A county roads authority mows banks, ditches and dam faces that are too steep to stand on safely. It is tendering for a remote-controlled tracked slope mower. The operator stands on firm ground and steers the machine through rough grass and light scrub.

The machine travels on a small plant trailer and is unloaded by one person. It works in rain, dust and mud, and is hosed down afterwards. Depots stock petrol and have 28 V chargers. If the cutter's source of power fails, the mower must still leave the slope by itself. If that fails too, a winch recovers it. Losing the radio link must stop everything.

The maker is a builder of groundcare machinery. It has machining, fabrication, painting and assembly shops, and regular suppliers of mouldings, forgings, castings, rubber goods, hydraulics, engines and electrical equipment.

| Target or limit | Value |
|---|---|
| Yearly volume | 300 |
| Cutting width | 700 mm |
| Cutting height, set by remote | 35 mm or lower to 100 mm or higher |
| Slope, in any direction | 45° |
| Travel speed on the level | at least 2.5 km/h |
| Rated traction power | 2,400 W |
| On-board supply | 24 V |
| Length × width × height | at most 1,150 × 1,300 × 700 mm |
| Mass | at most 325 kg |
| Mean ground pressure | at most 20 kPa |
| Blade stop, also on lost radio | within 5 s |
| Radio range | 150 m |
| Work at full cutting load | 1 h per filling |
| Travel up a 45° slope without the cutter's power source | 100 m |
| Winch shackle pin | 20 mm |
| Thrown objects | test of EN ISO 5395 |

## Design

**What 45 degrees asks**

The slope sets the design more than the trailer does. I plan for 313 kg, a weight of 3,071 N. Climbing 45° takes 2,171 N, plus about 217 N of rolling drag at an assumed 0.1, so 2,388 N in all. Every kilogram counts, so I can't use the full 325 kg.

**Where the cutter goes**

A deck ahead of the tracks would cut untrodden grass. But a 700 mm cutter in front of 1,072 mm tracks makes over 1,700 mm, against 1,150 allowed. So the deck hangs between the tracks. It is 790 mm wide between track frames 822 mm apart, and the machine is 1,150 mm wide. The price is that the tracks press down grass outside the cut, so passes must overlap, and how well they cut flattened grass must be tested.

The tracks are 150 mm wide with 860 mm between end axles: 3,071 N / (2 × 150 × 860 mm²) = 12 kPa. At the 325 kg limit, 100 mm tracks would give 18.5 kPa, which leaves little for ground that bears only part of the track.

**Petrol for the blade, electricity for the tracks**

An hour at 9.6 kW from batteries needs about 80 kg of lithium pack at 120 Wh/kg. The petrol engine weighs 34 kg and its fuel 4 kg, so petrol drives the rotor.

Hydrostatic tracks would stop with the engine. Two 1,200 W brushless motors run on from the batteries. A 100 m climb takes 2,388 N × 100 m / (0.75 × 0.85) = 104 Wh, and two 12 V, 20 Ah lead batteries hold 480 Wh nominal. An 80 A alternator at 28 V gives 2.2 kW, enough for a steady climb of about 30°. Beyond that the batteries add the rest. At full output it takes about 3 kW from the engine, so thick growth on a steep climb must be cut slowly.

**Torque at the sprocket**

Ten teeth at 60 mm pitch give a radius of 95.5 mm. Each sprocket needs 2,388 / 2 × 0.0955 = 114 N m. Eleven teeth would need 125 N m, 10% more than the motor gives. The motor gives 3.8 N m × 40 × 0.75 = 114 N m through a 40:1 worm reducer. There is no margin for continuous running, only a peak of 230 N m for seconds. That peak exceeds the reducer's 145 N m rating, which also falls with speed, to an estimated 110 N m at 3,000 rpm. The steepest climbs must be short or slow. Stripped gears would free a braked track, so heavier reducers are needed, rated for 114 N m at 3,000 rpm and allowed that peak for seconds. Room must be made for them under the tank's shelf.

At 75 rpm the track runs 45 m/min. A worm can creep under vibration, so each motor has a spring-applied 4 N m brake. Holding on 45° takes at most 104 / 40 = 2.6 N m.

The 25 mm C45 drive shaft is keyed into the reducer and carried by a flange bearing beside the sprocket.

**Keeping the nose and tail down**

The centre of mass is estimated at 281 mm high and 6 mm ahead of the middle wheels. With end axles 430 mm away, the machine balances at atan(424 / 281) = 56.5° at mid cut, and at about 55° with the deck at its highest. To get this, the batteries stand in the nose and the motors point forward. With both turned to the rear, the balance angle falls to about 54°. End axles 360 mm away would balance it at only about 50° with the deck at its highest, and on 45° a 63 mm bump could tip it. On the longer tracks, of 40 links, that takes a bump of 860 × sin 10° = 149 mm.

**Lifting deck and engine together**

A fixed engine would need a belt or sliding shaft that follows the deck. Instead, deck, engine and alternator hang from four 130 mm arms on two rock shafts. The rotor sits directly on the crankshaft and the alternator belt keeps its length. A swing of 20.3° each way gives 30 to 120 mm of cut.

The hanging mass is about 91 kg: 91 × 9.81 × 0.13 = 116 N m. Each 3,000 N actuator gives at least 400 N m on its 144 mm lever, so one can hold the deck if the other's pin breaks. They push against box tubes welded to the drive plates, close to their top flanges. At the lowest cut the deck skirts clear the ground by only 10 mm.

**A rotor that meets stones**

A rigid blade would pass every blow to the crankshaft. Two hardened 42CrMo4 tips swing on a C45 bar instead. A tip weighs about 0.52 kg, with its centre 265 mm out: 0.52 × 0.265 × 314² = 14 kN. A hardened bush, with a 22 mm diameter spigot in the bar, takes this pull and the M16 bolt only clamps. The tips are cranked down 18 mm, so their edges are lower than the bolt heads.

Three baffles shut the sides and rear to 7 mm below the edges. In front are a steel comb and a rubber curtain. There is no clutch, so the blade turns whenever the engine runs. For crossings the engine is switched off and the mower drives on its batteries.

The engine's flywheel brake gives 12 N m and the dead engine about 4: 0.21 kg m² × 314 / 16 = 4.1 s. The stop button, lost radio or a halted processor drops one latch relay. That opens the main contactor, closes all three brakes and earths the ignition.

**Making 300 a year**

This volume doesn't repay press tools. Frame, deck and shell are laser-cut, bent and welded, with straight flanges and open seams. Drive plates, beams, towers and deck are S355, cranks, levers and most brackets S235, and the 1.5 mm shell DC01. Rails and cross tubes are sawn box tube.

The 1,800 wheels and 600 sprockets repay patterns for sand casting, with 2° of draft from the middle plane. Wheels are grey iron; sprockets are ductile iron, because their teeth take shocks. Shafts, pins and pulleys are turned. Curtains are cut on a steel-rule die.

Engine, alternator, reducers, motors, actuators, tracks, batteries and controls are bought.

**Leads to a moving deck**

Leads to the deck hang in loops for its 90 mm of travel and pass sheet metal through grommets. Traction current runs in 25 mm² cable through a 150 A fuse, an isolator and the contactor. The aerial stands outside the steel shell. The exhaust is lagged and leaves through a tall slot in the rear cover.

**Building and servicing it**

The frame is welded first. Drives, rock shafts and deck follow, then the engine pack from above, tank, electrics and shell. Track frames bolt on from outside. Rear cover and lid come next, then batteries and front guard, and the rotor last.

Batteries come out forward once the front guard is off. The belt is tensioned from above and changed from below through a hatch, with the rotor off. Track tension is set through a window in the beam. Two gas struts hold the lid, but below about 12° it sinks shut.

**Check against the brief**

- Volume, 300: the processes suit it; the shop hours must be worked out.
- Cutting width: met, 700 mm.
- Cutting height: met, 30 to 120 mm against 35 to 100.
- 45° slope: not yet met, and to be tested. On the estimated centre of mass, with the deck at its highest, the machine balances at about 55° fore and aft and 63° sideways. Motor torque has no margin, the reducer falls about 4 N m short at full speed, and grip is unproven. At a friction of 0.8 it slides at 39°: the tracks need spikes and a grip test, and will scar turf, which the authority must be asked to allow. The engine's maker must confirm its pumped lubrication at 45°.
- Speed: met, 2.7 km/h against 2.5.
- Traction power and supply: met, 2,400 W and 24 V.
- Size: met, about 1,072 × 1,150 × 634 mm over the tracks, and 1,098 mm long with the front axles at the end of their slots, within 1,150 × 1,300 × 700 mm.
- Mass: planned at 313 kg with the changes below; to be weighed. The parts are estimated at 301 kg without fuel and 305 kg with a full tank. On ten-tooth sprockets, 2 × 114 / 0.0955 = 2,387 N carries 313 kg. That leaves 8 kg for the heavier reducers and spikes together. On each side I estimate 3 kg for the next size of reducer and 1 kg for spikes: 8 kg in all. Nothing is left over, so the motors' heat must be tested on 45° at the weighed mass.
- Ground pressure: met, 12 kPa against 20.
- Blade stop: 4.1 s calculated, which leaves 0.9 s of the 5 for noticing a lost radio link; to be tested.
- Radio range: to be tested.
- Full-load hour: 5 l lasts about 1.2 h at 320 g/kWh; to be tested.
- Travel without the engine: not met while 45° is not; the controls must keep 104 Wh back during mowing, and whether the batteries yield it at the 118 A or so drawn on 45° is to be tested.
- Winch: the shackle pin is met, with two eyes of 25 mm bore. Both are at the rear: a mower stopped nose up needs front eyes too, whose 0.3 kg must be saved elsewhere. Recovery is to be tested: the track brakes are released by hand under the lid, and the worms may still not turn backward. The tracks then drag, and at a friction of 0.8 the pull is 2,171 × 1.8 = 3.9 kN. Nobody should climb the bank to release brakes, so the winch must be sized for braked, spiked tracks. A rope trailing from the rear eyes during mowing could be drawn into tracks or blade: someone secured from the top must hook it on afterwards, from beside the stopped mower and never below it. Holding on 45° takes a friction of at least 1, so at 313 kg the pull is 2,171 × 2 = 4.3 kN or more.
- Thrown objects: to be tested.
- Rain, dust, mud and hosing: not shown. The lid is vented and the alternator open: it needs a splash guard, whose mass must also be saved elsewhere. The motors, brakes and actuators need a sealed rating, and the whole machine a hosing test.
- Trailer and charger: one person drives it off by radio, and its socket takes 28 V at 10 A. The authority must still give its ramps, payload and chargers' current.

**Not yet safe on a 45° bank**

The heavier reducers, the spikes, the front eyes and the splash guard are not in the model that follows. They and a winch of the right size hold up its release.

design.py (build123d, millimetres) builds the pieces and their assembly, and ends with product, the parts list, where each made piece names the folder of its shop programs. Its other words: bodies: what moves as one, the first standing still; joins: how the copies of a body hold; joints: a tree, each at 0 in the pose drawn; loops: pins that close a linkage; couples: gears, screws, belts and cables; cables: drawn only; order: each copy with the way it comes from, and how far; show: about six seconds of the product at work; yearly: how many are made in a year; spec: the ratings, loads, sizes and flows of such a product; drives: what moves each axis. Part 1 of 5:

FILE: design.py
"""Remote-controlled tracked slope mower, 700 mm cut: petrol rotor, two brushless track drives, electric height lift.

x points to the rear, y to the mower's right, z up; the origin is on the ground under the road wheels. Left (-y) comes first in every pair.
"""

import math

from build123d import *


SIDES = (-1, 1)
UP, DOWN, REAR, FRONT = (0, 0, 1), (0, 0, -1), (1, 0, 0), (-1, 0, 0)
ON = (Align.CENTER, Align.CENTER, Align.MIN)
UNDER = (Align.CENTER, Align.CENTER, Align.MAX)
CLEAR = {3: 3.4, 4: 4.5, 5: 5.5, 6: 6.6, 8: 9, 10: 11, 12: 13.5, 16: 17}  # clearance hole for each thread
PITCH = {3: 0.5, 4: 0.7, 5: 0.8, 6: 1, 8: 1.25, 10: 1.5, 12: 1.75, 16: 2}
CLINCH_HOLE = {4: 5.4, 5: 6.4, 6: 8.7}
RIVET_HOLE, RIVET_HEAD = {5: 7, 6: 9}, 0.6  # rivet nuts with a reduced head, in the tubes' thin walls
BEND_R = {1: 1, 1.5: 1.5, 2: 2.5, 3: 4, 4: 5, 5: 6, 6: 8}  # inside radius for each sheet thickness
SEAM_GAP, RUBBER_R = 0.4, 3
EDGE_BREAK = 0.3  # the cut edges of panels, deck and plates are brushed round on both faces, vents included; they are drawn square

# Tracks: endless rubber, 150 x 60 x 40
TRACK_Y, TRACK_W, LINKS = 500, 150, 40
BELT_T, CORD, LUG_H = 14, 8, 12  # the cords lie CORD outside the inner face
LUG = [(-17, 20), (-9, 12), (-1, 19), (9, 13), (15, 22), (9, 32), (24, 56), (24, 73), (9, 73), (8, 60), (-7, 36)]
RECESS, RECESS_H = [(-22, 44), (-5, 44), (4, 58), (4, 69), (-22, 69)], 4  # beside each lug
GUIDE_Y, GUIDE_H = 32, 22
POCKET_L, POCKET_W, POCKET_H = 30, 28, 11.5  # drive pockets: 5 mm free beside a tooth, twice what the guides let the track wander

# Wheels
WHEEL_D, WHEEL_W, WHEEL_RIM, WHEEL_WEB, WHEEL_HUB, WHEEL_BORE = 160, 40, 11, 12, 66, 41
AXLE_Z = LUG_H + BELT_T + WHEEL_D / 2
AXLE_X = (-430, 0, 430)
BEARING_D, BEARING_OD, BEARING_W, BEARING_RING, BEARING_SEAT = 20, 47, 14, 28.6, 46.98  # 6204-2RS in an N7 seat
SPACER_D, SPACER_BORE, AXLE_D, AXLE_TAP = 28, 20.2, 19.98, 24
PACK_PLAY = 0.8  # a wheel with its spacers slips into the bent and coated channel; the axle's bolts then draw the flanges in
AXLE_WASHER = (13, 30, 6)
DRAFT = 2

# Sprocket and its shaft
DRIVE_X, DRIVE_Z = 160, 326
TEETH, SPROCKET_R, TOOTH_H, TOOTH_ROOT, TOOTH_TIP = 10, 87.5, 10, 22, 12
SPROCKET_RIM, SPROCKET_W, SPOKES, SPOKE_W, SPOKE_PHASE, WINDOW_R = 15, 18, 4, 26, 40, 42
SPROCKET_HUB, SPROCKET_OUT = 60, 22
SHAFT_D, SHAFT_FIT, SHAFT_COLLAR, SHAFT_TAP = 25, 24.98, 32, 24
KEY_W, KEY_H, KEY_L, KEY_DEEP = 8, 7, 50, 4  # DIN 6885 A

# Track frames
BEAM_T, BEAM_W, BEAM_TOP, BEAM_END_R = 5, 92, 143, 26
BEAM_X, BEAM_WEB_X = (-474, 458), (-410, 420)
BEAM_IN = BEAM_W / 2 - BEAM_T
TENSION_SLOT, TENSION_TRAVEL = (-456, -358), 30
WHEEL_SLOT_L, WHEEL_SLOT_W = 160, 46
TENSION_X, TENSION_T, TENSION_L, TENSION_DOG = -300, 12, 100, (8.5, 6)  # lug and screw inside the beam
TENSION_WINDOW = (-284, -194)  # a spanner reaches the screw and its nut from above with the track on
YOKE_REACH, YOKE_T, YOKE_H, YOKE_IN, YOKE_ARM_T, YOKE_EYE, YOKE_HOLE = 96, 10, 30, 27, 6, 21, 9
TOWER_T, TOWER_FOOT, TOWER_LEG = 10, 80, 90
EAR, EAR_R = (174, 398), 58
STUB = (60, 40, 4)  # box tube
STUB_Z = 107
UCFL_E, UCFL_G, UCFL_I, UCFL_SHORT, UCFL_B = 99, 14, 16, 14.3, 34.1  # UCFL205

# Frame
RAIL_H, RAIL_W, RAIL_T, RAIL_Z, RAIL_OUT = 60, 40, 3, 258, 376
RAIL_X = (-400, 480)
RAIL_IN, RAIL_TOP = RAIL_OUT - RAIL_W, RAIL_Z + RAIL_H / 2
PAD_X, PAD_L, PAD_T, PAD_PITCH = (-110, 205), 50, 35, 30
TOWER_IN = RAIL_OUT + PAD_T
TOWER_OUT = TOWER_IN + TOWER_T
PLATE_T, PLATE_X, PLATE_TOP, PLATE_FLANGE = 6, (15, 470), 454, 44  # drive plates
FRONT_TUBE_W, TOW_Y, TOW_T, TOW_DROP, TOW_HOLE = 30, 290, 10, 32, 25
PLATE_IN = RAIL_IN - PLATE_T
SHELF_BOLT_Y, BRIDGE_BOLT_X, TRAY_BOLT_X = 361, (135, 265), (335, 455)

# Track drives: size 63 worm reducer 40:1 (NMRV 063 face), brushless motor of frame 110, brake
# The motors point forward and the batteries stand in the nose: the centre of mass lies over the middle wheels, for a start on 45 degrees either way up.
RATIO, WORM_OFFSET, CASE_W, CASE_R, CASE_SPIGOT, CASE_PCD = 40, 63, 116, 72, 80, 95
CASE_BOLTS, DRIVE_TILT = (0, 45, 135, 180), 20
CASE_Y, INPUT_X = PLATE_IN - CASE_W / 2, 95
MOTOR_D, MOTOR_L, MOTOR_FLANGE, MOTOR_PILOT, MOTOR_PCD, MOTOR_SHAFT, MOTOR_GLAND = 110, 155, 10, 95, 130, 19, 55
BRAKE_D, BRAKE_L, BRAKE_PCD, BRAKE_DISC, BRAKE_PLATE, BRAKE_SHAFT, BRAKE_LEVER = 87, 36.3, 72, 6, 5, 14, 82

# Lift: a parallelogram on two rock shafts
CUT, CUT_RANGE, ARM = 75, (30, 120), 130
SWING = math.degrees(math.asin((CUT_RANGE[1] - CUT) / ARM))
ROCK_X = (-312, 278)
TUBE_D, TUBE_T, TUBE_END = 35, 4, 292
END_D, END_OUT, END_SPIGOT, END_DEEP = 40, 329.5, 10, 24
PIVOT_D, PIVOT_HEAD, PIVOT_HEAD_L, PIVOT_L, PIVOT_GROOVE, PIVOT_DISH = 19.96, 45, 11, 68, 14, 24
SLEEVE_HOLE, SLEEVE_BORE, SLEEVE_COLLAR, SLEEVE_HEAD, KEY_HOLE = 25, 20.1, 34, 3, 12
KEEPER_L, KEEPER_H, KEEPER_T, KEEPER_BOLTS = 75, 46, 5, (42, 68)
PIVOT_GROOVE_W, PIVOT_DISH_DEEP = RIVET_HEAD + KEEPER_T + 0.4, 3
CRANK_Y, CRANK_T, CRANK_UP, CRANK_HUB, CRANK_EYE = 202, 8, 105, 30, 17
LINK_T, LINK_BUSH, LINK_GAP, TIE_W = 6, (12, 18, 8, 24, 3), 0.25, 34  # bush: bore, outside, length, flange, its thickness
ROCK_BUSH = (20, 26, 25, 32, 3)
TIE_OUT = CRANK_Y - LINK_GAP - LINK_BUSH[4]
DECK_FLOAT = 2.25  # each way on its four pins: the welded ribs and cranks need not line up closer
RIB_IN = CRANK_Y + CRANK_T + DECK_FLOAT + LINK_BUSH[4]
ACT_Y, ACT_MID, ACT_STROKE, ACT_PIN, ACT_EYE, FORK_GAP = 268, 320, 100, 10.2, 26, 27.5
LEVER, ACT_TILT = 144, 6  # the actuators' end switches stop the deck at both ends of CUT_RANGE
ACT_WAY = Vector(FRONT).rotate(Axis.Y, -ACT_TILT)
LEVER_TIP = Vector(ROCK_X[0], 0, RAIL_Z) + Vector(0, 0, LEVER).rotate(Axis.Y, -ACT_TILT)
ACT_X, _, ACT_Z = LEVER_TIP - ACT_WAY * ACT_MID
ANCHOR, ANCHOR_X, ANCHOR_L = (50, 25, 3), 48, 92  # box tube
ANCHOR_Z = PLATE_TOP - PLATE_T - BEND_R[PLATE_T] - ANCHOR[1] / 2  # close under the drive plate's flange, which takes its moment

# Deck, rotor and power pack
DECK_X, DECK_Y, DECK_TOP, DECK_BOTTOM, DECK_T, DECK_NOSE_R = (-516, 330), 395, 175, 55, 3, 55
DECK_LIP, CURTAIN_Z, CURTAIN_BOLTS = 42, 146, (-350, -175, 0, 175, 350)
CURTAIN_T, CURTAIN_W, CURTAIN_H, CURTAIN_RIM, STRIP_W, STRIP_T = 4, 760, 85, 16, 24, 4
GUARD_Z = CUT - 7  # baffles and comb reach below the edges
BAFFLE_R, BAFFLE_ARC, BAFFLE_STEP = 365, 94, 94.2  # three of them shut the sides and the rear
COMB_T, COMB_TEETH, COMB_PITCH, COMB_ROOT, COMB_TIP = 6, 12, 60, 28, 14  # grass passes it, a shoe does not
HATCH, HATCH_X, HATCH_LAP, HATCH_BOLT_Y = (400, 200), 10, 22, 111  # under the belt
ROTOR_X, CUT_D, TIP_R = -85, 700, 210
BLADE_W, BAR_T, TIP_T, TIP_BEVEL, TIP_LAND = 70, 10, 6, 25, 0.4
TIP_DROP, TIP_CRANK, TIP_ROOT, TIP_BEND_R = 18, 25, 42, 15  # the tips are cranked down, so that their edges are the rotor's lowest part
TIP_BUSH_D, TIP_BUSH_FLANGE, TIP_BUSH_T, TIP_SEAT, TIP_PLAY = 30, 44, 4, 22, 0.3
BAR_Z = CUT + TIP_DROP + TIP_T + TIP_PLAY
CRANK_D, CRANK_KEY, CRANK_L, CRANK_SHOULDER, CRANK_THREAD = 25.4, 6.35, 110, 9, 11.11  # 1 inch shaft, 7/16-20 end thread
HUB_D, HUB_FOOT, HUB_FOOT_L, HUB_RELIEF, HUB_BOLT, HUB_TAP, BLADE_BOLT_L = 50, 70, 36, 27, 26, 23, 69.85
MOUNT_Z, MOUNT_T, MOUNT_X, MOUNT_Y, MOUNT_FOOT, MOUNT_BOLT_Y = 247, 4, (-205, 232), 128, 172, 157
MOUNT_BOLT_X, ENGINE_BOLT, ENGINE_PILOT = (-180, 20, 205), 90, 60
BELT_Z, PULLEY_W, PULLEY_D, SMALL_PULLEY_D, BELT_L = 215, 22, 118, 75, 757  # datum diameters and length
V_TOP, V_H, V_PITCH, V_ANGLE, V_DEEP = 12.7, 10, 2.8, 34, 13.8  # ISO 4183 groove SPA, for pulleys up to 118
BELT_RUNS = BELT_L - math.pi * (PULLEY_D + SMALL_PULLEY_D) / 2
BELT_C = (BELT_RUNS + math.sqrt(BELT_RUNS ** 2 - 2 * (PULLEY_D - SMALL_PULLEY_D) ** 2)) / 4
ALT_X, ALT_EAR, ALT_EAR_W, ALT_EAR_T, ALT_SHAFT, ALT_NOSE = ROTOR_X + BELT_C, 88, 26, 18, 17, 50
ALT_SLIDE = (-20, 25)  # to fit the belt, to take it up
JACK_LUG, JACK_BACK, JACK_Z, JACK_L = (24, 24, 8), 45, 12, 70
SERVO_AT, SERVO_HORN, THROTTLE_L, SERVO_POSTS = (5, 158, 132), 20, 95, (-46, 36)  # on the engine
SERVO_HOLES = [(x, y) for x in (-34.85, 14.65) for y in (-5, 5)]
HORN_TOP, THROTTLE_T, THROTTLE_HOLE = 18, 3, 4
SHIELD_X, SHIELD_Y, SHIELD_Z, SHIELD_BOLTS = (-263, -130), (-105, -170), (105, 210), ((-225, -135), (-160, -135))  # on the silencer; both stand clear of the engine's plastic shroud
OUTLET, OUTLET_D, OUTLET_L = (-127, -147, 118), 25.7, 22  # the silencer's stub
PIPE_D, PIPE_T, PIPE_L, PIPE_FROM, EXHAUST_SLOT = 30, 2, 700, 4, (44, 136)  # it ends outside the rear cover
LAGGING_D, LAGGING_FROM, LAGGING_L, STAY_X, STAY_T = 40, 30, 640, 170, 4

# Shell
SKIN, SHELL_Y, SHELL_TOP, WAIST_Y, SHELL_BOTTOM = 1.5, 405, 590, RAIL_OUT + RIVET_HEAD + 1.5, 226
BROW, BEAK, CHEEK, CHIN = (-340, 130, 570), (-511, 200, 452), (-402, SHELL_Y, 486), (-474, 195, 315)
WAIST_Z, FALL = 340, 0.136  # waist and crease fall to the rear by FALL
LID_Y, OPENING_Y, SHOULDER_X = 299, 303, 325
TAIL_Z, TAIL_X, TAIL_KNEE, TAIL_FLANGE = 548, (358, 428, RAIL_X[1] + RIVET_HEAD), 496, 30
MESH_PITCH, MESH_HOLE = 20.5, 15.5
BAND_IN, WINDOW_TOP = 321, 554
BAND_SCREWS, BAND_TOP_SCREWS = [(-342, 496), (-264, 497), (42, 570), (316, 412), (348, 406)], [(-126, 374), (249, 374)]
SKIRT_SCREWS = [(-255, 250), (-160, 250), (20, 250)]
TAIL_SCREWS, TAIL_LOW_SCREWS, TAIL_SCREW_Y = (400, 470), (-250, 250), 387
HOOD_TOP, HOOD_FRONT, HOOD_REAR, HOOD_FLARE = 634, (-221, 158), (340, 203), 36
TONGUE_X, RED_SLOPE, LID_FOOT = -258, 1.18, 388
GRIP_W, GRIP_H, GRIP_OUT = 60, 24, 24  # the lid's finger lip, behind the hood
GUARD_LAP, GUARD_GAP, CHIN_SCREWS, CHIN_SCREW_DOWN, GUARD_SCREW = 28, 2.5, (-150, 0, 150), 18, (215, 256)  # the front guard comes off for the batteries
TIE_HOLE, TIE_HOLE_AT = 5, (-294, 415)
HINGE_Y, HINGE_W, HINGE_LEAF, HINGE_T, HINGE_R, HINGE_HOLES = 68, 50, 30, 3, 5, (20, 17)
RED_STUDS = (-110, 0, 110)
CLAMP_X, CLAMP_Y, CLAMP_HOLES = 409, -282, [(x, y) for x in (-8, 8) for y in (-15, 15)]
BEACON, SOCKET_X, SOCKET_Z = (408, -55), 440, 320
AERIAL = (BEACON[0], -BEACON[1])  # outside the steel shell, behind the hood
BUFFER_T, BUFFER_W = 3, 18
CLAMP_PAD_D, CLAMP_PAD_H, CLAMP_SQUEEZE = 14, 7, 1  # the clamp's spindle is set down and locked so that its pad presses with 200 N
STRUT_Y, STRUT_FOOT, STRUT_HEAD, STRUT_L, STRUT_LUG, LUG_T = 270, (125, 481), (-84, 564.5), 365, 24, 5  # a gas strut on each side, so that the lid is not twisted

# Tank and electrics
SHELF_Y, BRIDGE_X, BRIDGE_T, BRIDGE_LIP, LOW_LIP = 372, (100, 300), 3, 30, 18
MOTOR_LEAD_Y, LOOM_Y, RAIL_LEAD_Y, LOOM_Z = 150, 195, 342, 490
EAR_Y, EAR_TOP = ((126, 219), (318, SHELF_Y)), 513  # the bridge's front lip carries the loom
TANK, TANK_X, STRAP_W, STRAP_BOLT = (193, 250, 132), 200, 40, 147
TANK_CAP, TANK_VALVE, TANK_TAP = (-55, 75), (-55, 0), (90, 40)
TRAY_X, TRAY_T, TRAY_WALL, TRAY_LIP = (305, 474), 2, 88, 22
BATTERY, BATTERY_GAP, BATTERY_X, BATTERY_FLOOR, BATTERY_PAD, BATTERY_BOLT_L = (77, 181, 167), 7, -430.5, 228, 3, 180
POST_IN, POST_H, BATTERY_LIP, MAIN_FUSE_AT = 12, 8, 17, (BATTERY_X, 235)
CONTROLLER, CONTROLLER_AT, CONTROLLER_HOLES = (104, 180, 50), (408, 0), [(x, y) for x in (-40, 40) for y in (-97, 97)]
CONTACTOR_AT, FUSE, FUSE_AT, UNIT_HOLES = (425, 158), (28, 56, 40), (425, 285), [(0, -36), (0, 36)]
BLADE_FUSE, BLADE_FUSE_X = (18, 56, 24), 459
BLADE_FUSES = [(BLADE_FUSE_X, y) for _, y in (CONTACTOR_AT, FUSE_AT)]  # the board's feed, the charging lead
BOX, BOX_AT, BOX_LID, BOX_WALL, BOX_PILLAR, BOX_BOSS = (121, 171, 55), (402.5, -264.5), 15, 3, (16, 26), 8
BOX_HOLES, BOX_LID_HOLES = ([(a * 52.5, b * y) for a in SIDES for b in SIDES] for y in (66, 77.5))
GLAND_D, GLAND_Z, GLAND_L = 16, 25, 25
GLANDS = {"engine": (FRONT, 44), "left actuator": (FRONT, 12), "lamps": (FRONT, -20), "right actuator": ((0, 1, 0), -30), "controller": ((0, 1, 0), 0),
          "supply": ((0, 1, 0), 30), "cover": ((0, -1, 0), -15), "aerial": ((0, -1, 0), 15)}  # each one's wall, and its place along that wall
BOARD, BOARD_HOLES = (88, 150, 1.6), [(x, y) for x in (-39, 39) for y in (-70, -4, 70)]
BOARD_PLUGS = {"engine": (-35, 41), "left actuator": (-35, 12), "lamps": (-35, -20), "right actuator": (-24, 62), "controller": (0, 62), "supply": (24, 62),
               "cover": (-15, -62), "receiver": (26, -66)}
PEG_HOLE, PLUG_PEGS = 1.8, {"controller": (-5.33, 5.62), "supply": (-8.18, 5.62)}  # Mega-Fit 76829 headers, from the middle of their pins
RECEIVER, RECEIVER_AT = (26, 46, 14), (15, -25)
STOP_Y, STOP_DOWN, ISOLATOR_Y, ISOLATOR_Z, ISOLATOR_EAR = 340, 24, 285, 518, 56
CLIP_X, CLIP_BORE, CLIP_AXIS = (-330, -120), 10, 7.3  # P-clips for the batteries' leads, on the rails
CLIP_REACH = RAIL_IN + RAIL_W / 2 - RAIL_LEAD_Y
GROMMET_HOLE, GROMMET_BORE, GROMMET_LIP, DROP_X, DROP_Y = 25, 19, 30, 326, (-310, 232)


def at(point, z=UP, x=None):
    """The place whose z points along z."""
    return Location(Plane(origin=point, x_dir=x, z_dir=z))


def outward(x, y, z, side):
    """The place at |y| on that side, its z pointing out of the machine."""
    return at((x, side * y, z), (0, side, 0), REAR)


def upright(x, y, z, thickness, side):
    """The place of a flat piece that stands along the machine, from |y| outward."""
    return at((x, max(side * y, side * (y + thickness)), z), (0, -1, 0), REAR)


def flip(point, side=-1):
    return (point[0], side * point[1], *point[2:])


def on_plane(corners, x=None, y=None, z=None):
    """The point with two given coordinates on the plane through three corners."""
    a, b, c = (Vector(p) for p in corners)
    normal, point = list((b - a).cross(c - a)), [x, y, z]
    k = point.index(None)
    point[k] = (Vector(normal).dot(a) - sum(n * v for n, v in zip(normal, point) if v is not None)) / normal[k]
    return tuple(point)


def facet_plane(a, b, c, out):
    """The plane of a facet: origin a, x toward b, z on the side of out."""
    a, b, c = Vector(a), Vector(b), Vector(c)
    normal = (b - a).cross(c - a)
    return Plane(origin=a, x_dir=b - a, z_dir=normal if normal.dot(Vector(out)) > 0 else -normal)


def rounded_face(corners, radii):
    """A flat polygon whose corners have these radii."""
    runs = []
    for before, p, after, r in zip(corners[-1:] + corners[:-1], corners, corners[1:] + corners[:1], radii):
        u, v = (before - p).normalized(), (after - p).normalized()
        half = math.radians(u.get_angle(v)) / 2
        runs.append((p + u * (r / math.tan(half)), p + (u + v).normalized() * (r / math.sin(half) - r), p + v * (r / math.tan(half))) if r else (p,))
    edges = []
    for run, following in zip(runs, runs[1:] + runs[:1]):
        if len(run) == 3:
            edges.append(Edge.make_three_point_arc(*run))
        if (following[0] - run[-1]).length > 1e-5:
            edges.append(Edge.make_line(run[-1], following[0]))
    return Face(Wire(edges))


def outline(*corners):
    """A sketch outline from corners (x, y) or (x, y, radius)."""
    return rounded_face([Vector(c[0], c[1]) for c in corners], [c[2] if len(c) > 2 else 0 for c in corners])


def lever(first, first_r, second, second_r):
    """The sketch of two round ends and the tangents between them."""
    a, b = Vector(first), Vector(second)
    way, lean = (b - a).normalized(), math.degrees(math.acos((first_r - second_r) / (b - a).length))
    left, right = way.rotate(Axis.Z, lean), way.rotate(Axis.Z, -lean)
    return Face(Wire([
        Edge.make_three_point_arc(a + left * first_r, a - way * first_r, a + right * first_r), Edge.make_line(a + right * first_r, b + right * second_r),
        Edge.make_three_point_arc(b + right * second_r, b + way * second_r, b + left * second_r), Edge.make_line(b + left * second_r, a + left * first_r)]))


def folded(facets, t, inward, r=None, short=()):
    """Sheet of thickness t behind flat facets, each a list of corners (x, y, z) or (x, y, z, radius).

    inward: the side of the first facet on which the metal lies. A facet is bent from the last one before it that shares an edge; other shared edges are open seams.
    An edge between two corners of short stops one thickness early, behind the sheet that it is welded to.
    """
    r, loops, normals, setbacks, bends = r or BEND_R[t], [], [], [], []

    def edges_of(loop):
        return [(a[0], b[0]) for a, b in zip(loop, loop[1:] + loop[:1])]

    def normal_of(loop):
        return sum((a.cross(b) for a, b in edges_of(loop)), Vector()).normalized()

    def overlap(one, other):
        way = (one[1] - one[0]).normalized()
        along = sorted((p - one[0]).dot(way) for p in other)
        return max(along[0], 0), min(along[1], (one[1] - one[0]).length)

    def shared(loop):
        return [(k, i, j) for k in reversed(range(len(loops))) for i, one in enumerate(edges_of(loops[k])) for j, other in enumerate(edges_of(loop))
                if all((p - one[0]).cross((one[1] - one[0]).normalized()).length < 0.01 for p in other) and overlap(one, other)[1] - overlap(one, other)[0] > 1]

    for facet in facets:
        loop = [(Vector(c[:3]), c[3] if len(c) > 3 else 0) for c in facet]
        if loops:
            k, i, j = shared(loop)[0]
            (a, b), (c, d) = edges_of(loops[k])[i], edges_of(loop)[j]
        if (b - a).dot(d - c) > 0 if loops else normal_of(loop).dot(Vector(inward)) > 0:
            loop.reverse()
        normal, back = normal_of(loop), [t * all(tuple(p) in short for p in edge) for edge in edges_of(loop)]
        for n, (k, i, j) in enumerate(shared(loop)):
            a, b = edges_of(loops[k])[i]
            convex, angle = (b - a).cross(normals[k]).dot(normal) > 0, normals[k].get_angle(normal)
            setbacks[k][i] = back[j] = ((0 if n else r) + t * convex) * math.tan(math.radians(angle / 2)) + (SEAM_GAP / 2 if n else 0)
            if not n:
                bends.append((k, i, len(loops), j, convex, angle))
        loops.append(loop), normals.append(normal), setbacks.append(back)

    solids, trimmed = [], []
    for loop, normal, back in zip(loops, normals, setbacks):
        ways = [(b - a).normalized() for a, b in edges_of(loop)]
        inside = [normal.cross(w) for w in ways]
        corners = [p + inside[i] * back[i] + ways[i] * ((back[i - 1] - back[i] * inside[i].dot(inside[i - 1])) / ways[i].dot(inside[i - 1]))
                   for i, (p, _) in enumerate(loop)]
        trimmed.append(edges_of([(p,) for p in corners]))
        solids.append(Solid.extrude(rounded_face(corners, [c[1] for c in loop]), -normal * t))
    for k, i, m, j, convex, angle in bends:
        start, end = trimmed[k][i]
        a, b = (start + (end - start).normalized() * v for v in overlap(trimmed[k][i], trimmed[m][j]))
        section = rounded_face([a, b, b - normals[k] * t, a - normals[k] * t], [0] * 4)
        solids.append(Solid.revolve(section, angle, Axis(a + normals[k] * (-r - t if convex else r), normals[k].cross(normals[m]))))
    return solids[0].fuse(*solids[1:], tol=1e-4).clean()


def strip(path, low, high, corner=0):
    """Facets of a strip that follows a path of (y, z) and reaches from x = low to high; its free ends have round corners."""
    ends = [corner if k in (0, len(path) - 1) else 0 for k in range(len(path))]
    return [[(low, *a, ra), (high, *a, ra), (high, *b, rb), (low, *b, rb)] for a, b, ra, rb in zip(path, path[1:], ends, ends[1:])]


def strip_across(path, half, corner=0):
    """The same for a path of (x, z) that reaches to y = +-half."""
    return [[(x, y, z, r) for y, x, z, r in facet] for facet in strip(path, -half, half, corner)]


def bores(d, places, reach=8):
    """Round bars through these places, to be cut away as holes."""
    return [place * Solid.make_cylinder(d / 2, 2 * reach, Plane.XY.offset(-reach)) for place in places]


def box_section(w, h, wall):
    return outline(*[(a * w / 2, b * h / 2, 2 * wall) for a, b in ((-1, -1), (1, -1), (1, 1), (-1, 1))]) - outline(
        *[(a * (w / 2 - wall), b * (h / 2 - wall), wall) for a, b in ((-1, -1), (1, -1), (1, 1), (-1, 1))])


def polar(r, degrees):
    return r * math.cos(math.radians(degrees)), r * math.sin(math.radians(degrees))


# ---------------------------------------------------------------- shell

CHEEK_FACET = (BROW, BEAK, CHEEK)
TEMPLE = on_plane(CHEEK_FACET, y=SHELL_Y, z=SHELL_TOP)
CROWN = on_plane(CHEEK_FACET, y=OPENING_Y, z=SHELL_TOP)
JAW = on_plane((BEAK, CHEEK, CHIN), y=WAIST_Y, z=WAIST_Z)
LAMP_TIP = (CHIN[0], WAIST_Y, 232)
TONGUE_FACET = (BROW, flip(BROW), (TONGUE_X, 0, SHELL_TOP))
TAIL_TOP = TAIL_Z + SKIN
LAMP_RIM, LAMP_SCREW, LAMP_LENS = 7, 16, 21  # from the edges of the lamp's facet
LAMP_EYE, LAMP_EYE_D = (12, 10), 28


def crease(x):
    return (x, SHELL_Y, CHEEK[2] - FALL * (x - CHEEK[0]))


def waist(x):
    return (x, WAIST_Y, WAIST_Z - FALL * (x - JAW[0]))


def tuck(x, z):
    """A point of the side's tucked-in facet."""
    return on_plane((CHEEK, crease(0), JAW), x=x, z=z)


def hood_edge(x, z):
    """A point of the hood's right wall."""
    return on_plane(((*HOOD_FRONT, HOOD_TOP), (*HOOD_REAR, HOOD_TOP), (HOOD_FRONT[0], HOOD_FRONT[1] + HOOD_FLARE, SHELL_TOP)), x=x, z=z)


def red_x(z):
    return HOOD_FRONT[0] - RED_SLOPE * (HOOD_TOP - z)


def lamp_seat(side):
    """At the middle of the circle that the lamp's facet holds."""
    a, b, c = (Vector(flip(p, side)) for p in (CHIN, JAW, LAMP_TIP))
    facing = ((b - c).length, (c - a).length, (a - b).length)
    return at((a * facing[0] + b * facing[1] + c * facing[2]) / sum(facing), facet_plane(a, b, c, UP).z_dir, (a - b) * side)


def lamp_corners(side, inset):
    corners = [Plane(lamp_seat(side)).to_local_coords(Vector(flip(p, side))) for p in (CHIN, JAW, LAMP_TIP)[::side]]
    return [(p.X * (1 - inset / abs(corners[1].Y)), p.Y * (1 - inset / abs(corners[1].Y))) for p in corners]


NOSE_WAY = Vector(BEAK[0] - BROW[0], 0, BEAK[2] - BROW[2]).normalized()
TONGUE_WAY = Vector(TONGUE_X - BROW[0], 0, SHELL_TOP - BROW[2]).normalized()
NOSE_UP, TONGUE_UP = Vector(NOSE_WAY.Z, 0, -NOSE_WAY.X), Vector(-TONGUE_WAY.Z, 0, TONGUE_WAY.X)
HINGE_AXIS = Vector(BROW[0], 0, BROW[2]) + (NOSE_UP + TONGUE_UP) * ((HINGE_R + 0.5) / (1 + NOSE_UP.dot(TONGUE_UP)))
NOSE_LEAVES = [at(HINGE_AXIS + (0, s * HINGE_Y, 0), NOSE_UP, NOSE_WAY) for s in SIDES]
LID_LEAVES = [at(HINGE_AXIS + (0, s * HINGE_Y, 0), TONGUE_UP, TONGUE_WAY) for s in SIDES]
NOSE_HINGE_SEATS, LID_HINGE_SEATS = ([leaf * Pos(HINGE_HOLES[0], s * HINGE_HOLES[1], -HINGE_R - 0.5) for leaf in leaves for s in SIDES]
                                     for leaves in (NOSE_LEAVES, LID_LEAVES))
RED_SEATS = [at((HOOD_FRONT[0] + 16, y, HOOD_TOP), DOWN) for y in RED_STUDS]
SOCKET_SEAT = at(flip(tuck(SOCKET_X, SOCKET_Z)), facet_plane(flip(CHEEK), flip(crease(0)), flip(JAW), (0, -1, 0)).z_dir, Vector(1, 0, -FALL))
SOCKET_SCREWS = [SOCKET_SEAT * Pos(x, 0) for x in (-21, 21)]
SLOPE_UP = Vector(TAIL_Z - TAIL_KNEE, 0, TAIL_X[2] - TAIL_X[1]).normalized()
STOP_SEAT = at((TAIL_X[1], STOP_Y, TAIL_Z), SLOPE_UP, (0, 1, 0)) * Pos(0, -STOP_DOWN, SKIN)
LAMP_SEATS = [lamp_seat(s) * Pos(*p) for s in SIDES for p in lamp_corners(s, LAMP_SCREW)]
CLAMP_SEATS = [at((CLAMP_X + x, CLAMP_Y + y, TAIL_TOP)) for x, y in CLAMP_HOLES]


def band_seats(side):
    """On the side panel's outer face."""
    return [outward(x, SHELL_Y, z, side) for x, z in BAND_SCREWS] + [at((x, side * y, SHELL_TOP)) for x, y in BAND_TOP_SCREWS]


def tail_seats(side):
    """On the side panel's flanges."""
    return [at((TAIL_X[2], side * TAIL_SCREW_Y, z), REAR) for z in TAIL_SCREWS] + [at(((TAIL_X[0] + TAIL_X[1]) / 2 + 8, side * TAIL_SCREW_Y, TAIL_Z))]


TAIL_LOW_SEATS = [at((TAIL_X[2], y, RAIL_Z), REAR) for y in TAIL_LOW_SCREWS]
CHIN_OUT, CHIN_WAY = facet_plane(BEAK, CHIN, flip(CHIN), FRONT).z_dir, (Vector(CHIN) - Vector(BEAK)).normalized()
CHIN_SEATS = [at((Vector(BEAK) + CHIN_WAY * CHIN_SCREW_DOWN).project_to_plane(Plane.XZ) + (0, y, 0), CHIN_OUT) for y in CHIN_SCREWS]
GUARD_LOW_SEATS = [at((CHIN[0], s * GUARD_SCREW[0], GUARD_SCREW[1]), FRONT) for s in SIDES]


def make_nose():
    """Under its beak it ends in a strip, on which the front guard is screwed."""
    ridge = (Vector(BROW) - Vector(BEAK)).normalized()
    beak = Vector(BEAK) - ridge * (SKIN / ridge.dot(CHIN_OUT))
    lap = [tuple(beak - (0, GUARD_GAP, 0) + CHIN_WAY * down) for down in (0, GUARD_LAP)]
    facets = [half + [flip(p) for p in reversed(half)] for half in ([BROW, tuple(beak)], lap)]
    for side in SIDES:
        facets += [[flip(p, side) for p in corners] for corners in ((BROW, BEAK, CHEEK, TEMPLE, CROWN), (BEAK, CHEEK, JAW, CHIN))]
    with BuildPart() as nose:
        add(folded(facets, SKIN, DOWN, short=[flip(p, side) for p in (CHIN, JAW) for side in SIDES]))
        for side in SIDES:  # nine cooling slots in each corner
            beak, cheek, jaw, chin = (Vector(flip(p, side)) for p in (BEAK, CHEEK, JAW, CHIN))
            corner = facet_plane(beak, cheek, jaw, FRONT)
            with BuildSketch(corner):
                for k in range(1, 10):
                    top, bottom = (corner.to_local_coords(a + (b - a) * (k / 10)) for a, b in ((beak, cheek), (chin, jaw)))
                    SlotCenterPoint((top + bottom) / 2, top + (bottom - top) * 0.2, 9)
            extrude(amount=-2 * SKIN, mode=Mode.SUBTRACT)
        add(bores(CLINCH_HOLE[5], NOSE_HINGE_SEATS + CHIN_SEATS), mode=Mode.SUBTRACT)
    return nose.part


def make_front_guard():
    tip_front, tip_side = (on_plane((CHIN, JAW, LAMP_TIP), z=LAMP_TIP[2] + 8, **plane) for plane in ({"x": CHIN[0]}, {"y": WAIST_Y}))
    rail_front, rail_top = RAIL_X[0] - 2, RAIL_TOP + 4
    facets = [[CHIN, tip_front, (*tip_front[:2], SHELL_BOTTOM), flip((*tip_front[:2], SHELL_BOTTOM)), flip(tip_front), flip(CHIN)]]
    chin = [tuple(p - (0, GUARD_GAP, 0)) for p in (Vector(CHIN), Vector(BEAK) + CHIN_WAY * 2 * GUARD_GAP)]
    facets.append(chin + [flip(p) for p in reversed(chin)])
    jaw = tuple(Vector(JAW) + (Vector(tip_side) - Vector(JAW)).normalized() * GUARD_GAP)
    cheek = [tip_side, jaw, (*jaw[:2], rail_top), (rail_front, WAIST_Y, rail_top), (rail_front, WAIST_Y, SHELL_BOTTOM), (*tip_side[:2], SHELL_BOTTOM)]
    for side in SIDES:
        facets += [[flip(p, side) for p in corners] for corners in ((CHIN, JAW, tip_side, tip_front), cheek)]
    with BuildPart() as guard:
        add(folded(facets, SKIN, REAR))
        add(bores(30, [lamp_seat(s) for s in SIDES]), mode=Mode.SUBTRACT)  # for the lamps' backs
        add(bores(CLINCH_HOLE[4], LAMP_SEATS, 3) + bores(CLEAR[5], CHIN_SEATS + GUARD_LOW_SEATS), mode=Mode.SUBTRACT)
    return guard.part


def mesh_holes():
    """Centres of the honeycomb, in rows parallel to the crease, inside the band's window."""
    way = Vector(1, -FALL).normalized()
    start, rise = Vector(CHEEK[0], CHEEK[2]), Vector(FALL, 1).normalized()
    spots = [start + way * (MESH_PITCH * (k + row % 2 / 2)) + rise * (19 + row * MESH_PITCH * math.sqrt(3) / 2) for row in range(9) for k in range(40)]
    return [p for p in spots if p.Y < WINDOW_TOP - 2 and p.Y < 478 + 0.7 * (p.X + 250) and -246 < p.X < 243 + 0.36 * (WINDOW_TOP - p.Y)]


def side_panel(side):
    rear, flange_y, rail_top = TAIL_X[2], SHELL_Y - TAIL_FLANGE, RAIL_TOP + 5
    shoulder, step = (SHOULDER_X, SHELL_Y, SHELL_TOP), (TAIL_X[0], SHELL_Y, TAIL_Z + 4)
    wall = [CHEEK, TEMPLE, shoulder, step, (TAIL_X[0], SHELL_Y, TAIL_Z), (TAIL_X[1], SHELL_Y, TAIL_Z), (rear, SHELL_Y, TAIL_KNEE), crease(rear)]
    top = [TEMPLE, CROWN, (SHOULDER_X, OPENING_Y, SHELL_TOP), shoulder]
    flap = [shoulder, top[2], (step[0], OPENING_Y, step[2]), step]
    top_flange = [(x, y, TAIL_Z, r) for x, y, r in ((TAIL_X[0] + 8, SHELL_Y, 0), (TAIL_X[1] - 6, SHELL_Y, 0), (TAIL_X[1] - 6, flange_y, 3), (TAIL_X[0] + 8, flange_y, 3))]
    rear_flange = [(rear, y, z, r) for y, z, r in ((SHELL_Y, TAIL_KNEE - 8, 0), (SHELL_Y, TAIL_SCREWS[0] - 20, 0),
                                                   (flange_y, TAIL_SCREWS[0] - 20, 3), (flange_y, TAIL_KNEE - 8, 3))]
    # the drive shaft, the rear pad and the rear pivot pass under the tucked facet
    shaft, skirt_end = SHAFT_COLLAR / 2 + 5, DRIVE_X - SHAFT_COLLAR / 2 - 5
    tucked = [CHEEK, crease(rear), waist(rear), waist(385), (*tuck(370, rail_top), 6), (*tuck(DRIVE_X + shaft, rail_top), 4),
              (*tuck(DRIVE_X + shaft, DRIVE_Z + shaft), 15), (*tuck(skirt_end, DRIVE_Z + shaft), 15), waist(skirt_end), JAW]
    pad = (PAD_X[0] - PAD_L / 2 - 8, PAD_X[0] + PAD_L / 2 + 8)
    hem = [(skirt_end, SHELL_BOTTOM, 4), (pad[1], SHELL_BOTTOM, 4), (pad[1], rail_top, 4), (pad[0], rail_top, 4), (pad[0], SHELL_BOTTOM, 4),
           (ROCK_X[0] + 32, SHELL_BOTTOM, 4), (ROCK_X[0] + 32, rail_top, 8), (JAW[0], rail_top, 0)]
    skirt = [JAW, waist(skirt_end), *[(x, WAIST_Y, z, r) for x, z, r in hem]]
    with BuildPart() as panel:
        add(folded([[flip(p, side) for p in facet] for facet in (wall, top, flap, top_flange, rear_flange, tucked, skirt)], SKIN,
                   (0, -side, 0), short=[flip(p, side) for p in (CROWN, TEMPLE, CHEEK, JAW)]))
        add(bores(CLINCH_HOLE[5], band_seats(side), 3) + bores(CLINCH_HOLE[6], tail_seats(side), 3), mode=Mode.SUBTRACT)
        add(bores(CLEAR[6], [outward(x, WAIST_Y, z, side) for x, z in SKIRT_SCREWS]), mode=Mode.SUBTRACT)
        add(bores(TIE_HOLE, [at(flip(tuck(*TIE_HOLE_AT), side), facet_plane(*[flip(p, side) for p in tucked[:3]], DOWN).z_dir)]), mode=Mode.SUBTRACT)
        if side < 0:  # charging socket
            add(bores(24, [SOCKET_SEAT]) + bores(CLINCH_HOLE[4], SOCKET_SCREWS), mode=Mode.SUBTRACT)
        with BuildSketch(Plane(upright(0, SHELL_Y - SKIN, 0, SKIN, side))):
            with Locations(mesh_holes()):
                RegularPolygon(MESH_HOLE / 2, 6, major_radius=False, rotation=30 - math.degrees(math.atan(FALL)))
        extrude(amount=SKIN, mode=Mode.SUBTRACT)
    return panel.part


def make_left_side():
    return side_panel(-1)


def make_right_side():
    return side_panel(1)


def band(side):
    y, top, lift = SHELL_Y + SKIN, SHELL_TOP + SKIN, 3
    foot = lambda x: (x, crease(x)[2] + lift)
    front = (TEMPLE[0] + 2, top)
    face = [(*foot(CHEEK[0] + 5), 1), front, (SHOULDER_X - 2, top), (TAIL_X[0] + 1, TAIL_Z + 5, 12), (*foot(367), 6), (*foot(304), 2),
            (247, WINDOW_TOP, 14), (-151, WINDOW_TOP, 14), (-256, 481, 6), (*foot(-256), 2)]
    inner_x = front[0] + (CROWN[0] - TEMPLE[0]) * (SHELL_Y - BAND_IN) / (SHELL_Y - OPENING_Y)
    flange = [(front[0], y, top), (SHOULDER_X - 2, y, top), (SHOULDER_X - 2, BAND_IN, top, 3), (inner_x, BAND_IN, top, 3)]
    with BuildPart() as trim:
        add(folded([[(c[0], side * y, *c[1:]) for c in face], [flip(p, side) for p in flange]], SKIN, (0, -side, 0), r=BEND_R[SKIN] + SKIN))
        add(bores(CLEAR[5], band_seats(side), 3), mode=Mode.SUBTRACT)
    return trim.part


def make_left_band():
    return band(-1)


def make_right_band():
    return band(1)


def make_rear_cover():
    rear, low = TAIL_X[2], RAIL_Z - RAIL_H / 2
    top, slope = strip_across([(TAIL_X[0] - 18, TAIL_Z), (TAIL_X[1], TAIL_Z), (rear, TAIL_KNEE)], SHELL_Y)
    inside = SHELL_Y - 2 * SKIN  # its top runs on under the lid and under the sides' flaps
    notch = [(TAIL_X[0] + 3, SHELL_Y, TAIL_Z), (TAIL_X[0] + 3, inside, TAIL_Z), (TAIL_X[0] - 18, inside, TAIL_Z, 3)]
    top = [(TAIL_X[1], SHELL_Y, TAIL_Z), *notch, *[flip(p) for p in reversed(notch)], (TAIL_X[1], -SHELL_Y, TAIL_Z)]
    edge = [(rear, SHELL_Y, TAIL_KNEE), (rear, SHELL_Y, low, 20)]
    with BuildPart() as cover:
        add(folded([top, slope, edge + [flip(p) for p in reversed(edge)]], SKIN, UP))
        add(bores(CLEAR[6], tail_seats(-1) + tail_seats(1) + TAIL_LOW_SEATS) + bores(CLINCH_HOLE[4], CLAMP_SEATS), mode=Mode.SUBTRACT)
        add(bores(22.3, [STOP_SEAT]) + bores(12.3, [at((*p, TAIL_Z)) for p in (BEACON, AERIAL)]), mode=Mode.SUBTRACT)  # 22 and 12 mm panel holes
        with BuildSketch(Plane.YZ.offset(rear)):  # air for the controller and the alternator
            with Locations([(s * CASE_Y, DRIVE_Z + WORM_OFFSET - 10) for s in SIDES]):
                with GridLocations(0, 16, 1, 6):
                    SlotOverall(120, 7)
            with Locations((OUTLET[1], MOUNT_Z + OUTLET[2])):  # the tail pipe stands through it at every cutting height
                RectangleRounded(*EXHAUST_SLOT, 14)
        extrude(amount=SKIN, mode=Mode.SUBTRACT)
    return cover.part


LID_END = TAIL_X[0] - SKIN


def make_lid():
    """Flush with the shell's top and open under the hood; its tongue falls to the hinges."""
    tongue_y = LID_Y - 3
    flat = [(TONGUE_X, LID_Y, SHELL_TOP), (LID_END, LID_Y, SHELL_TOP)]
    tongue = [(TONGUE_X, tongue_y - 3, SHELL_TOP), (*on_plane(TONGUE_FACET, x=BROW[0] + 5, y=BROW[1] - 3), 4)]
    hem = [(TONGUE_X + 14, LID_Y, SHELL_TOP), (LID_END - 2, LID_Y, SHELL_TOP), (LID_END - 2, LID_Y, SHELL_TOP - 14, 3), (TONGUE_X + 14, LID_Y, SHELL_TOP - 14, 3)]
    opening = [(x, hood_edge(x, SHELL_TOP)[1] - 12, 12) for x in (TONGUE_X + 14, LID_END - 22)]
    with BuildPart() as lid:
        add(folded([half + [flip(p) for p in reversed(half)] for half in (flat, tongue)] + [[flip(p, s) for p in hem] for s in SIDES], SKIN, DOWN))
        with BuildSketch(Plane.XY.offset(SHELL_TOP)):
            add(outline(*[flip(p) for p in opening], *reversed(opening)))
        extrude(amount=-SKIN, mode=Mode.SUBTRACT)
        add(bores(CLINCH_HOLE[5], LID_HINGE_SEATS), mode=Mode.SUBTRACT)
    return lid.part


def make_hood():
    foot = SHELL_TOP + 1
    top = [hood_edge(HOOD_FRONT[0], HOOD_TOP), hood_edge(HOOD_REAR[0], HOOD_TOP)]
    wall = [*top, hood_edge(LID_END - 0.5, foot), hood_edge(red_x(foot), foot)]
    spread = lambda x: 0.32 * (x + 150)  # half the width of the vent field
    with BuildPart() as hood:
        add(folded([top + [flip(p) for p in reversed(top)]] + [[flip(p, s) for p in wall] for s in SIDES], SKIN, DOWN))
        with BuildSketch(Plane.XY.offset(HOOD_TOP)):
            with Locations([(x, y) for row in range(14) for k in range(-5, 6) if abs(y := 20 * (k + row % 2 / 2)) <= spread(x := -140 + 18 * row)]):
                RegularPolygon(6.5, 6, major_radius=False)
            for x in range(116, 280, 22):
                with Locations([(x, s * (spread(x) + 5) / 2) for s in SIDES]):
                    Rectangle(10, spread(x) - 5)
        extrude(amount=-SKIN, mode=Mode.SUBTRACT)
        for side in SIDES:  # a row of slanted slots in each wall
            slope = facet_plane(*[flip(p, side) for p in wall[:3]], UP)
            with BuildSketch(slope):
                with Locations([(30 + 20.5 * k, side * 28) for k in range(26)]):
                    add(outline(*[(a * 5.5 - b * side * 4, b * 16) for a, b in ((-1, -1), (1, -1), (1, 1), (-1, 1))]))
            extrude(amount=-SKIN, mode=Mode.SUBTRACT)
        add(bores(5, RED_SEATS), mode=Mode.SUBTRACT)
    return hood.part


def make_lid_end():
    x, foot_z = TAIL_X[0], TAIL_TOP + BUFFER_T
    gable = [(HOOD_REAR[0] + SKIN + 0.2, HOOD_REAR[1], HOOD_TOP), (x + 0.2, hood_edge(x, SHELL_TOP)[1], SHELL_TOP)]
    apron = [(x + 0.2, LID_Y, SHELL_TOP), (x + 0.2, LID_Y, foot_z + SKIN)]
    foot = [apron[1], (LID_FOOT, LID_Y, foot_z + SKIN, 4)]
    grip = [(LID_FOOT, foot_z + SKIN), (LID_FOOT, foot_z + SKIN + GRIP_H), (LID_FOOT + GRIP_OUT, foot_z + SKIN + GRIP_H)]
    riser, ledge = strip_across(grip, GRIP_W / 2, 6)
    with BuildPart() as end:
        add(folded([half + [flip(p) for p in reversed(half)] for half in (apron, gable, foot)] + [[corner[:3] for corner in riser], ledge], SKIN, FRONT))
    return end.part


def make_red_plate():
    """The hood's front, held under its top by flush studs."""
    high, low = HOOD_TOP - SKIN, 587
    face = [(red_x(z), hood_edge(red_x(z), z)[1] - 3, z, r) for z, r in ((high, 0), (low, 1))]
    flange = [(red_x(high), face[0][1] - 6, high), (red_x(high) + 30, face[0][1] - 6, high, 3)]
    with BuildPart() as plate:
        add(folded([half + [flip(p) for p in reversed(half)] for half in (face, flange)], SKIN, DOWN))
        with BuildSketch(Plane(origin=(red_x(608), 0, 608), x_dir=(0, 1, 0), z_dir=(-1, 0, RED_SLOPE))):
            with GridLocations(72, 0, 3, 1):
                RectangleRounded(18, 46, 3)
        extrude(amount=-SKIN, mode=Mode.SUBTRACT)
        with BuildSketch(Plane.XY.offset(high)):  # open slots: it slides in under the nuts
            for seat in RED_SEATS:
                SlotCenterPoint((seat.position.X + 20, seat.position.Y), (seat.position.X, seat.position.Y), CLEAR[5])
        extrude(amount=-SKIN, mode=Mode.SUBTRACT)
    return plate.part


def make_lid_buffer():
    """The lid's foot is clamped on it. It seals nothing: the lid is vented."""
    with BuildPart() as buffer:
        with BuildSketch():
            RectangleRounded(BUFFER_W, 2 * LID_Y, RUBBER_R)
        extrude(amount=BUFFER_T)
    return buffer.part


def make_strut_lug():
    with BuildPart() as lug:
        with BuildSketch():
            add(outline((-20, -STRUT_LUG), (20, -STRUT_LUG), (10, 10, 8), (-10, 10, 8)))
            Circle(5 / 2, mode=Mode.SUBTRACT)
        extrude(amount=LUG_T)
    return lug.part



RAIL_L = RAIL_X[1] - RAIL_X[0]
BATTERY_WALL = BATTERY_X + BATTERY[0] / 2 + 0.5 + BRIDGE_T
CROSS_X = (BATTERY_WALL + FRONT_TUBE_W / 2, RAIL_X[1] - RAIL_W / 2)
KEEPER_WAY = (-1, 1)  # each keeper lies toward its own end of the frame
KEEPER_X = [x + way * d for x, way in zip(ROCK_X, KEEPER_WAY) for d in KEEPER_BOLTS]
RAIL_NUTS = SKIRT_SCREWS + [(x, RAIL_Z) for x in KEEPER_X]
PAD_BOLTS = [(x, RAIL_Z + s * PAD_PITCH / 2) for x in PAD_X for s in SIDES]
CASE_HOLES = [polar(CASE_PCD / 2, a) for a in CASE_BOLTS]
PLATE_HOLES = [polar(CASE_PCD / 2, 180 + DRIVE_TILT - a) for a in CASE_BOLTS]


def rail(side):
    with BuildPart() as tube:
        with BuildSketch(Plane.YZ.offset(RAIL_X[0])):
            add(box_section(RAIL_W, RAIL_H, RAIL_T))
        extrude(amount=RAIL_L)
        add(bores(SLEEVE_HOLE, [outward(x, 0, 0, side) for x in ROCK_X], RAIL_W), mode=Mode.SUBTRACT)
        add(bores(KEY_HOLE, [outward(x + ARM, 0, 0, side) for x in ROCK_X], RAIL_W), mode=Mode.SUBTRACT)  # the key reaches the deck's pivot screws
        add(bores(RIVET_HOLE[6], [outward(x, RAIL_W / 2, z - RAIL_Z, side) for x, z in RAIL_NUTS]), mode=Mode.SUBTRACT)
        add(bores(RIVET_HOLE[5], [at((x, 0, RAIL_H / 2)) for x in CLIP_X]), mode=Mode.SUBTRACT)
    return tube.part


def make_left_rail():
    return rail(-1)


def make_right_rail():
    return rail(1)


def cross_tube(width, holes=()):
    with BuildPart() as tube:
        with BuildSketch(Plane.XZ):
            add(box_section(width, RAIL_H, RAIL_T))
        extrude(amount=RAIL_IN, both=True)
        for y in holes:
            add(bores(RIVET_HOLE[6], [at((width / 2, y, 0), REAR)]), mode=Mode.SUBTRACT)
    return tube.part


def make_front_cross_tube():
    return cross_tube(FRONT_TUBE_W)


def make_rear_cross_tube():
    return cross_tube(RAIL_W, TAIL_LOW_SCREWS)


def make_tow_eye():
    """For a winch's shackle or a strap; the towers' windows take the slings."""
    with BuildPart() as eye:
        with BuildSketch():
            Rectangle(RAIL_W, TOW_DROP, align=(Align.CENTER, Align.MAX))
            with Locations((0, -TOW_DROP)):
                Circle(TOW_HOLE)
                Circle(TOW_HOLE / 2, mode=Mode.SUBTRACT)
        extrude(amount=TOW_T)
    return eye.part


SLEEVE_OD = SLEEVE_HOLE - 0.2

def make_pivot_sleeve():
    """Through the rail from inside; its collar takes the rock shaft's side thrust."""
    with BuildPart() as sleeve:
        with BuildSketch(Plane.XZ):
            add(outline((SLEEVE_BORE / 2, -SLEEVE_HEAD), (SLEEVE_COLLAR / 2, -SLEEVE_HEAD), (SLEEVE_COLLAR / 2, 0), (SLEEVE_OD / 2, 0), (SLEEVE_OD / 2, RAIL_W - 0.5),
                        (SLEEVE_OD / 2 - 0.5, RAIL_W), (SLEEVE_BORE / 2 + 0.5, RAIL_W), (SLEEVE_BORE / 2, RAIL_W - 0.5)))
        revolve(axis=Axis.Z)
    return sleeve.part


def make_pad():
    with BuildPart() as pad:
        Box(PAD_L, RAIL_H, PAD_T, align=ON)
        with GridLocations(0, PAD_PITCH, 1, 2):
            Hole(12 / 2)
    return pad.part


def drive_plate(side):
    low, (front, rear), flange_y = RAIL_Z - 14, PLATE_X, PLATE_IN + PLATE_FLANGE
    wall = [(front, low, 5), (235, low, 5), (250, RAIL_TOP + 4, 10), (306, RAIL_TOP + 4, 10), (321, low, 5), (385, low, 5),
            (rear, PLATE_TOP - 50, 20), (rear, PLATE_TOP, 0), (front, PLATE_TOP, 0)]
    flange = [(front, PLATE_IN, PLATE_TOP), (rear, PLATE_IN, PLATE_TOP), (rear, flange_y, PLATE_TOP, 5), (front, flange_y, PLATE_TOP, 5)]
    with BuildPart() as plate:
        add(folded([[(x, side * PLATE_IN, z, r) for x, z, r in wall], [flip(p, side) for p in flange]], PLATE_T, (0, side, 0)))
        with BuildSketch(Plane.XZ.offset(-side * PLATE_IN)):
            with Locations((DRIVE_X, DRIVE_Z)):
                Circle(CASE_SPIGOT / 2 + 0.2)
                with Locations(PLATE_HOLES):
                    Circle(CLEAR[8] / 2)
            add(outline((255, 325, 14), (385, 325, 14), (425, 410, 14), (255, 410, 14)))
        extrude(amount=PLATE_T, both=True, mode=Mode.SUBTRACT)
        add(bores(6, [at((x, side * SHELF_BOLT_Y, PLATE_TOP)) for x in BRIDGE_BOLT_X + TRAY_BOLT_X]), mode=Mode.SUBTRACT)
    return plate.part


def make_left_drive_plate():
    return drive_plate(-1)


def make_right_drive_plate():
    return drive_plate(1)


def make_anchor_tube():
    with BuildPart() as tube:
        with BuildSketch():
            add(box_section(*ANCHOR))
        extrude(amount=ANCHOR_L)
    return tube.part


def make_anchor_cheek():
    reach = ANCHOR_X - ANCHOR[0] / 2 - ACT_X
    low, high = (ANCHOR_Z + s * ANCHOR[1] / 2 - ACT_Z for s in SIDES)
    with BuildPart() as cheek:
        with BuildSketch():
            add(outline((-16, -15, 12), (reach, low), (reach, high), (10, 15, 12), (-16, 15, 12)))
            Circle(ACT_PIN / 2 + 0.05, mode=Mode.SUBTRACT)
        extrude(amount=LINK_T)
    return cheek.part


# ---------------------------------------------------------------- running gear

def make_beam():
    """A channel, open below; each flange ends round about the axle line."""
    low, flat_top = AXLE_Z - BEAM_END_R, AXLE_Z + BEAM_END_R
    with BuildPart() as beam:
        add(folded(strip([(-BEAM_W / 2, low), (-BEAM_W / 2, BEAM_TOP), (BEAM_W / 2, BEAM_TOP), (BEAM_W / 2, low)], *BEAM_WEB_X), BEAM_T, (0, 1, 0)))
        for side in SIDES:
            with BuildSketch(Plane(upright(0, BEAM_IN, 0, BEAM_T, side))):
                with Locations((sum(BEAM_X) / 2, AXLE_Z)):
                    SlotOverall(BEAM_X[1] - BEAM_X[0], flat_top - low)
            extrude(amount=BEAM_T)
        with BuildSketch(Plane.XZ):
            with Locations([(x, AXLE_Z) for x in AXLE_X[1:]]):
                Circle(12.5 / 2)
            with Locations((sum(TENSION_SLOT) / 2, AXLE_Z)):
                SlotCenterToCenter(TENSION_SLOT[1] - TENSION_SLOT[0], 12.5)
        extrude(amount=BEAM_W, both=True, mode=Mode.SUBTRACT)
        with BuildSketch(Plane.XY.offset(BEAM_TOP)):
            with Locations([(x, 0) for x in (AXLE_X[0] + TENSION_TRAVEL, *AXLE_X[1:])]):
                RectangleRounded(WHEEL_SLOT_L, WHEEL_SLOT_W, 6)
            with Locations((sum(TENSION_WINDOW) / 2, 0)):
                RectangleRounded(TENSION_WINDOW[1] - TENSION_WINDOW[0], WHEEL_SLOT_W, 6)
        extrude(amount=-BEAM_T, mode=Mode.SUBTRACT)
    return beam.part


def make_tension_lug():
    top, low, half, corner = BEAM_TOP - BEAM_T - AXLE_Z, -18, BEAM_IN - 0.2, BEND_R[BEAM_T] + 0.5
    with BuildPart() as lug:
        with BuildSketch():
            add(outline((-half, low, 2), (half, low, 2), (half, top, corner), (-half, top, corner)))
            Circle(12 / 2, mode=Mode.SUBTRACT)
        extrude(amount=TENSION_T)
    return lug.part


def make_yoke_arm():
    """Two of them push the front wheel by its spacers."""
    with BuildPart() as arm:
        with BuildSketch():
            Circle(YOKE_EYE)
            Rectangle(YOKE_REACH, YOKE_H, align=(Align.MIN, Align.CENTER))
            Circle(SPACER_D / 2 + 0.3, mode=Mode.SUBTRACT)
        extrude(amount=YOKE_ARM_T)
    return arm.part


def make_yoke_bar():
    with BuildPart() as bar:
        with BuildSketch():
            Rectangle(2 * YOKE_IN, YOKE_H)
            Circle(YOKE_HOLE / 2, mode=Mode.SUBTRACT)  # for the tension screw's dog point
        extrude(amount=YOKE_T)
    return bar.part


STUB_L = TRACK_Y - BEAM_W / 2 - TOWER_OUT


def make_stub():
    with BuildPart() as tube:
        with BuildSketch():
            add(box_section(*STUB))
        extrude(amount=STUB_L)
    return tube.part
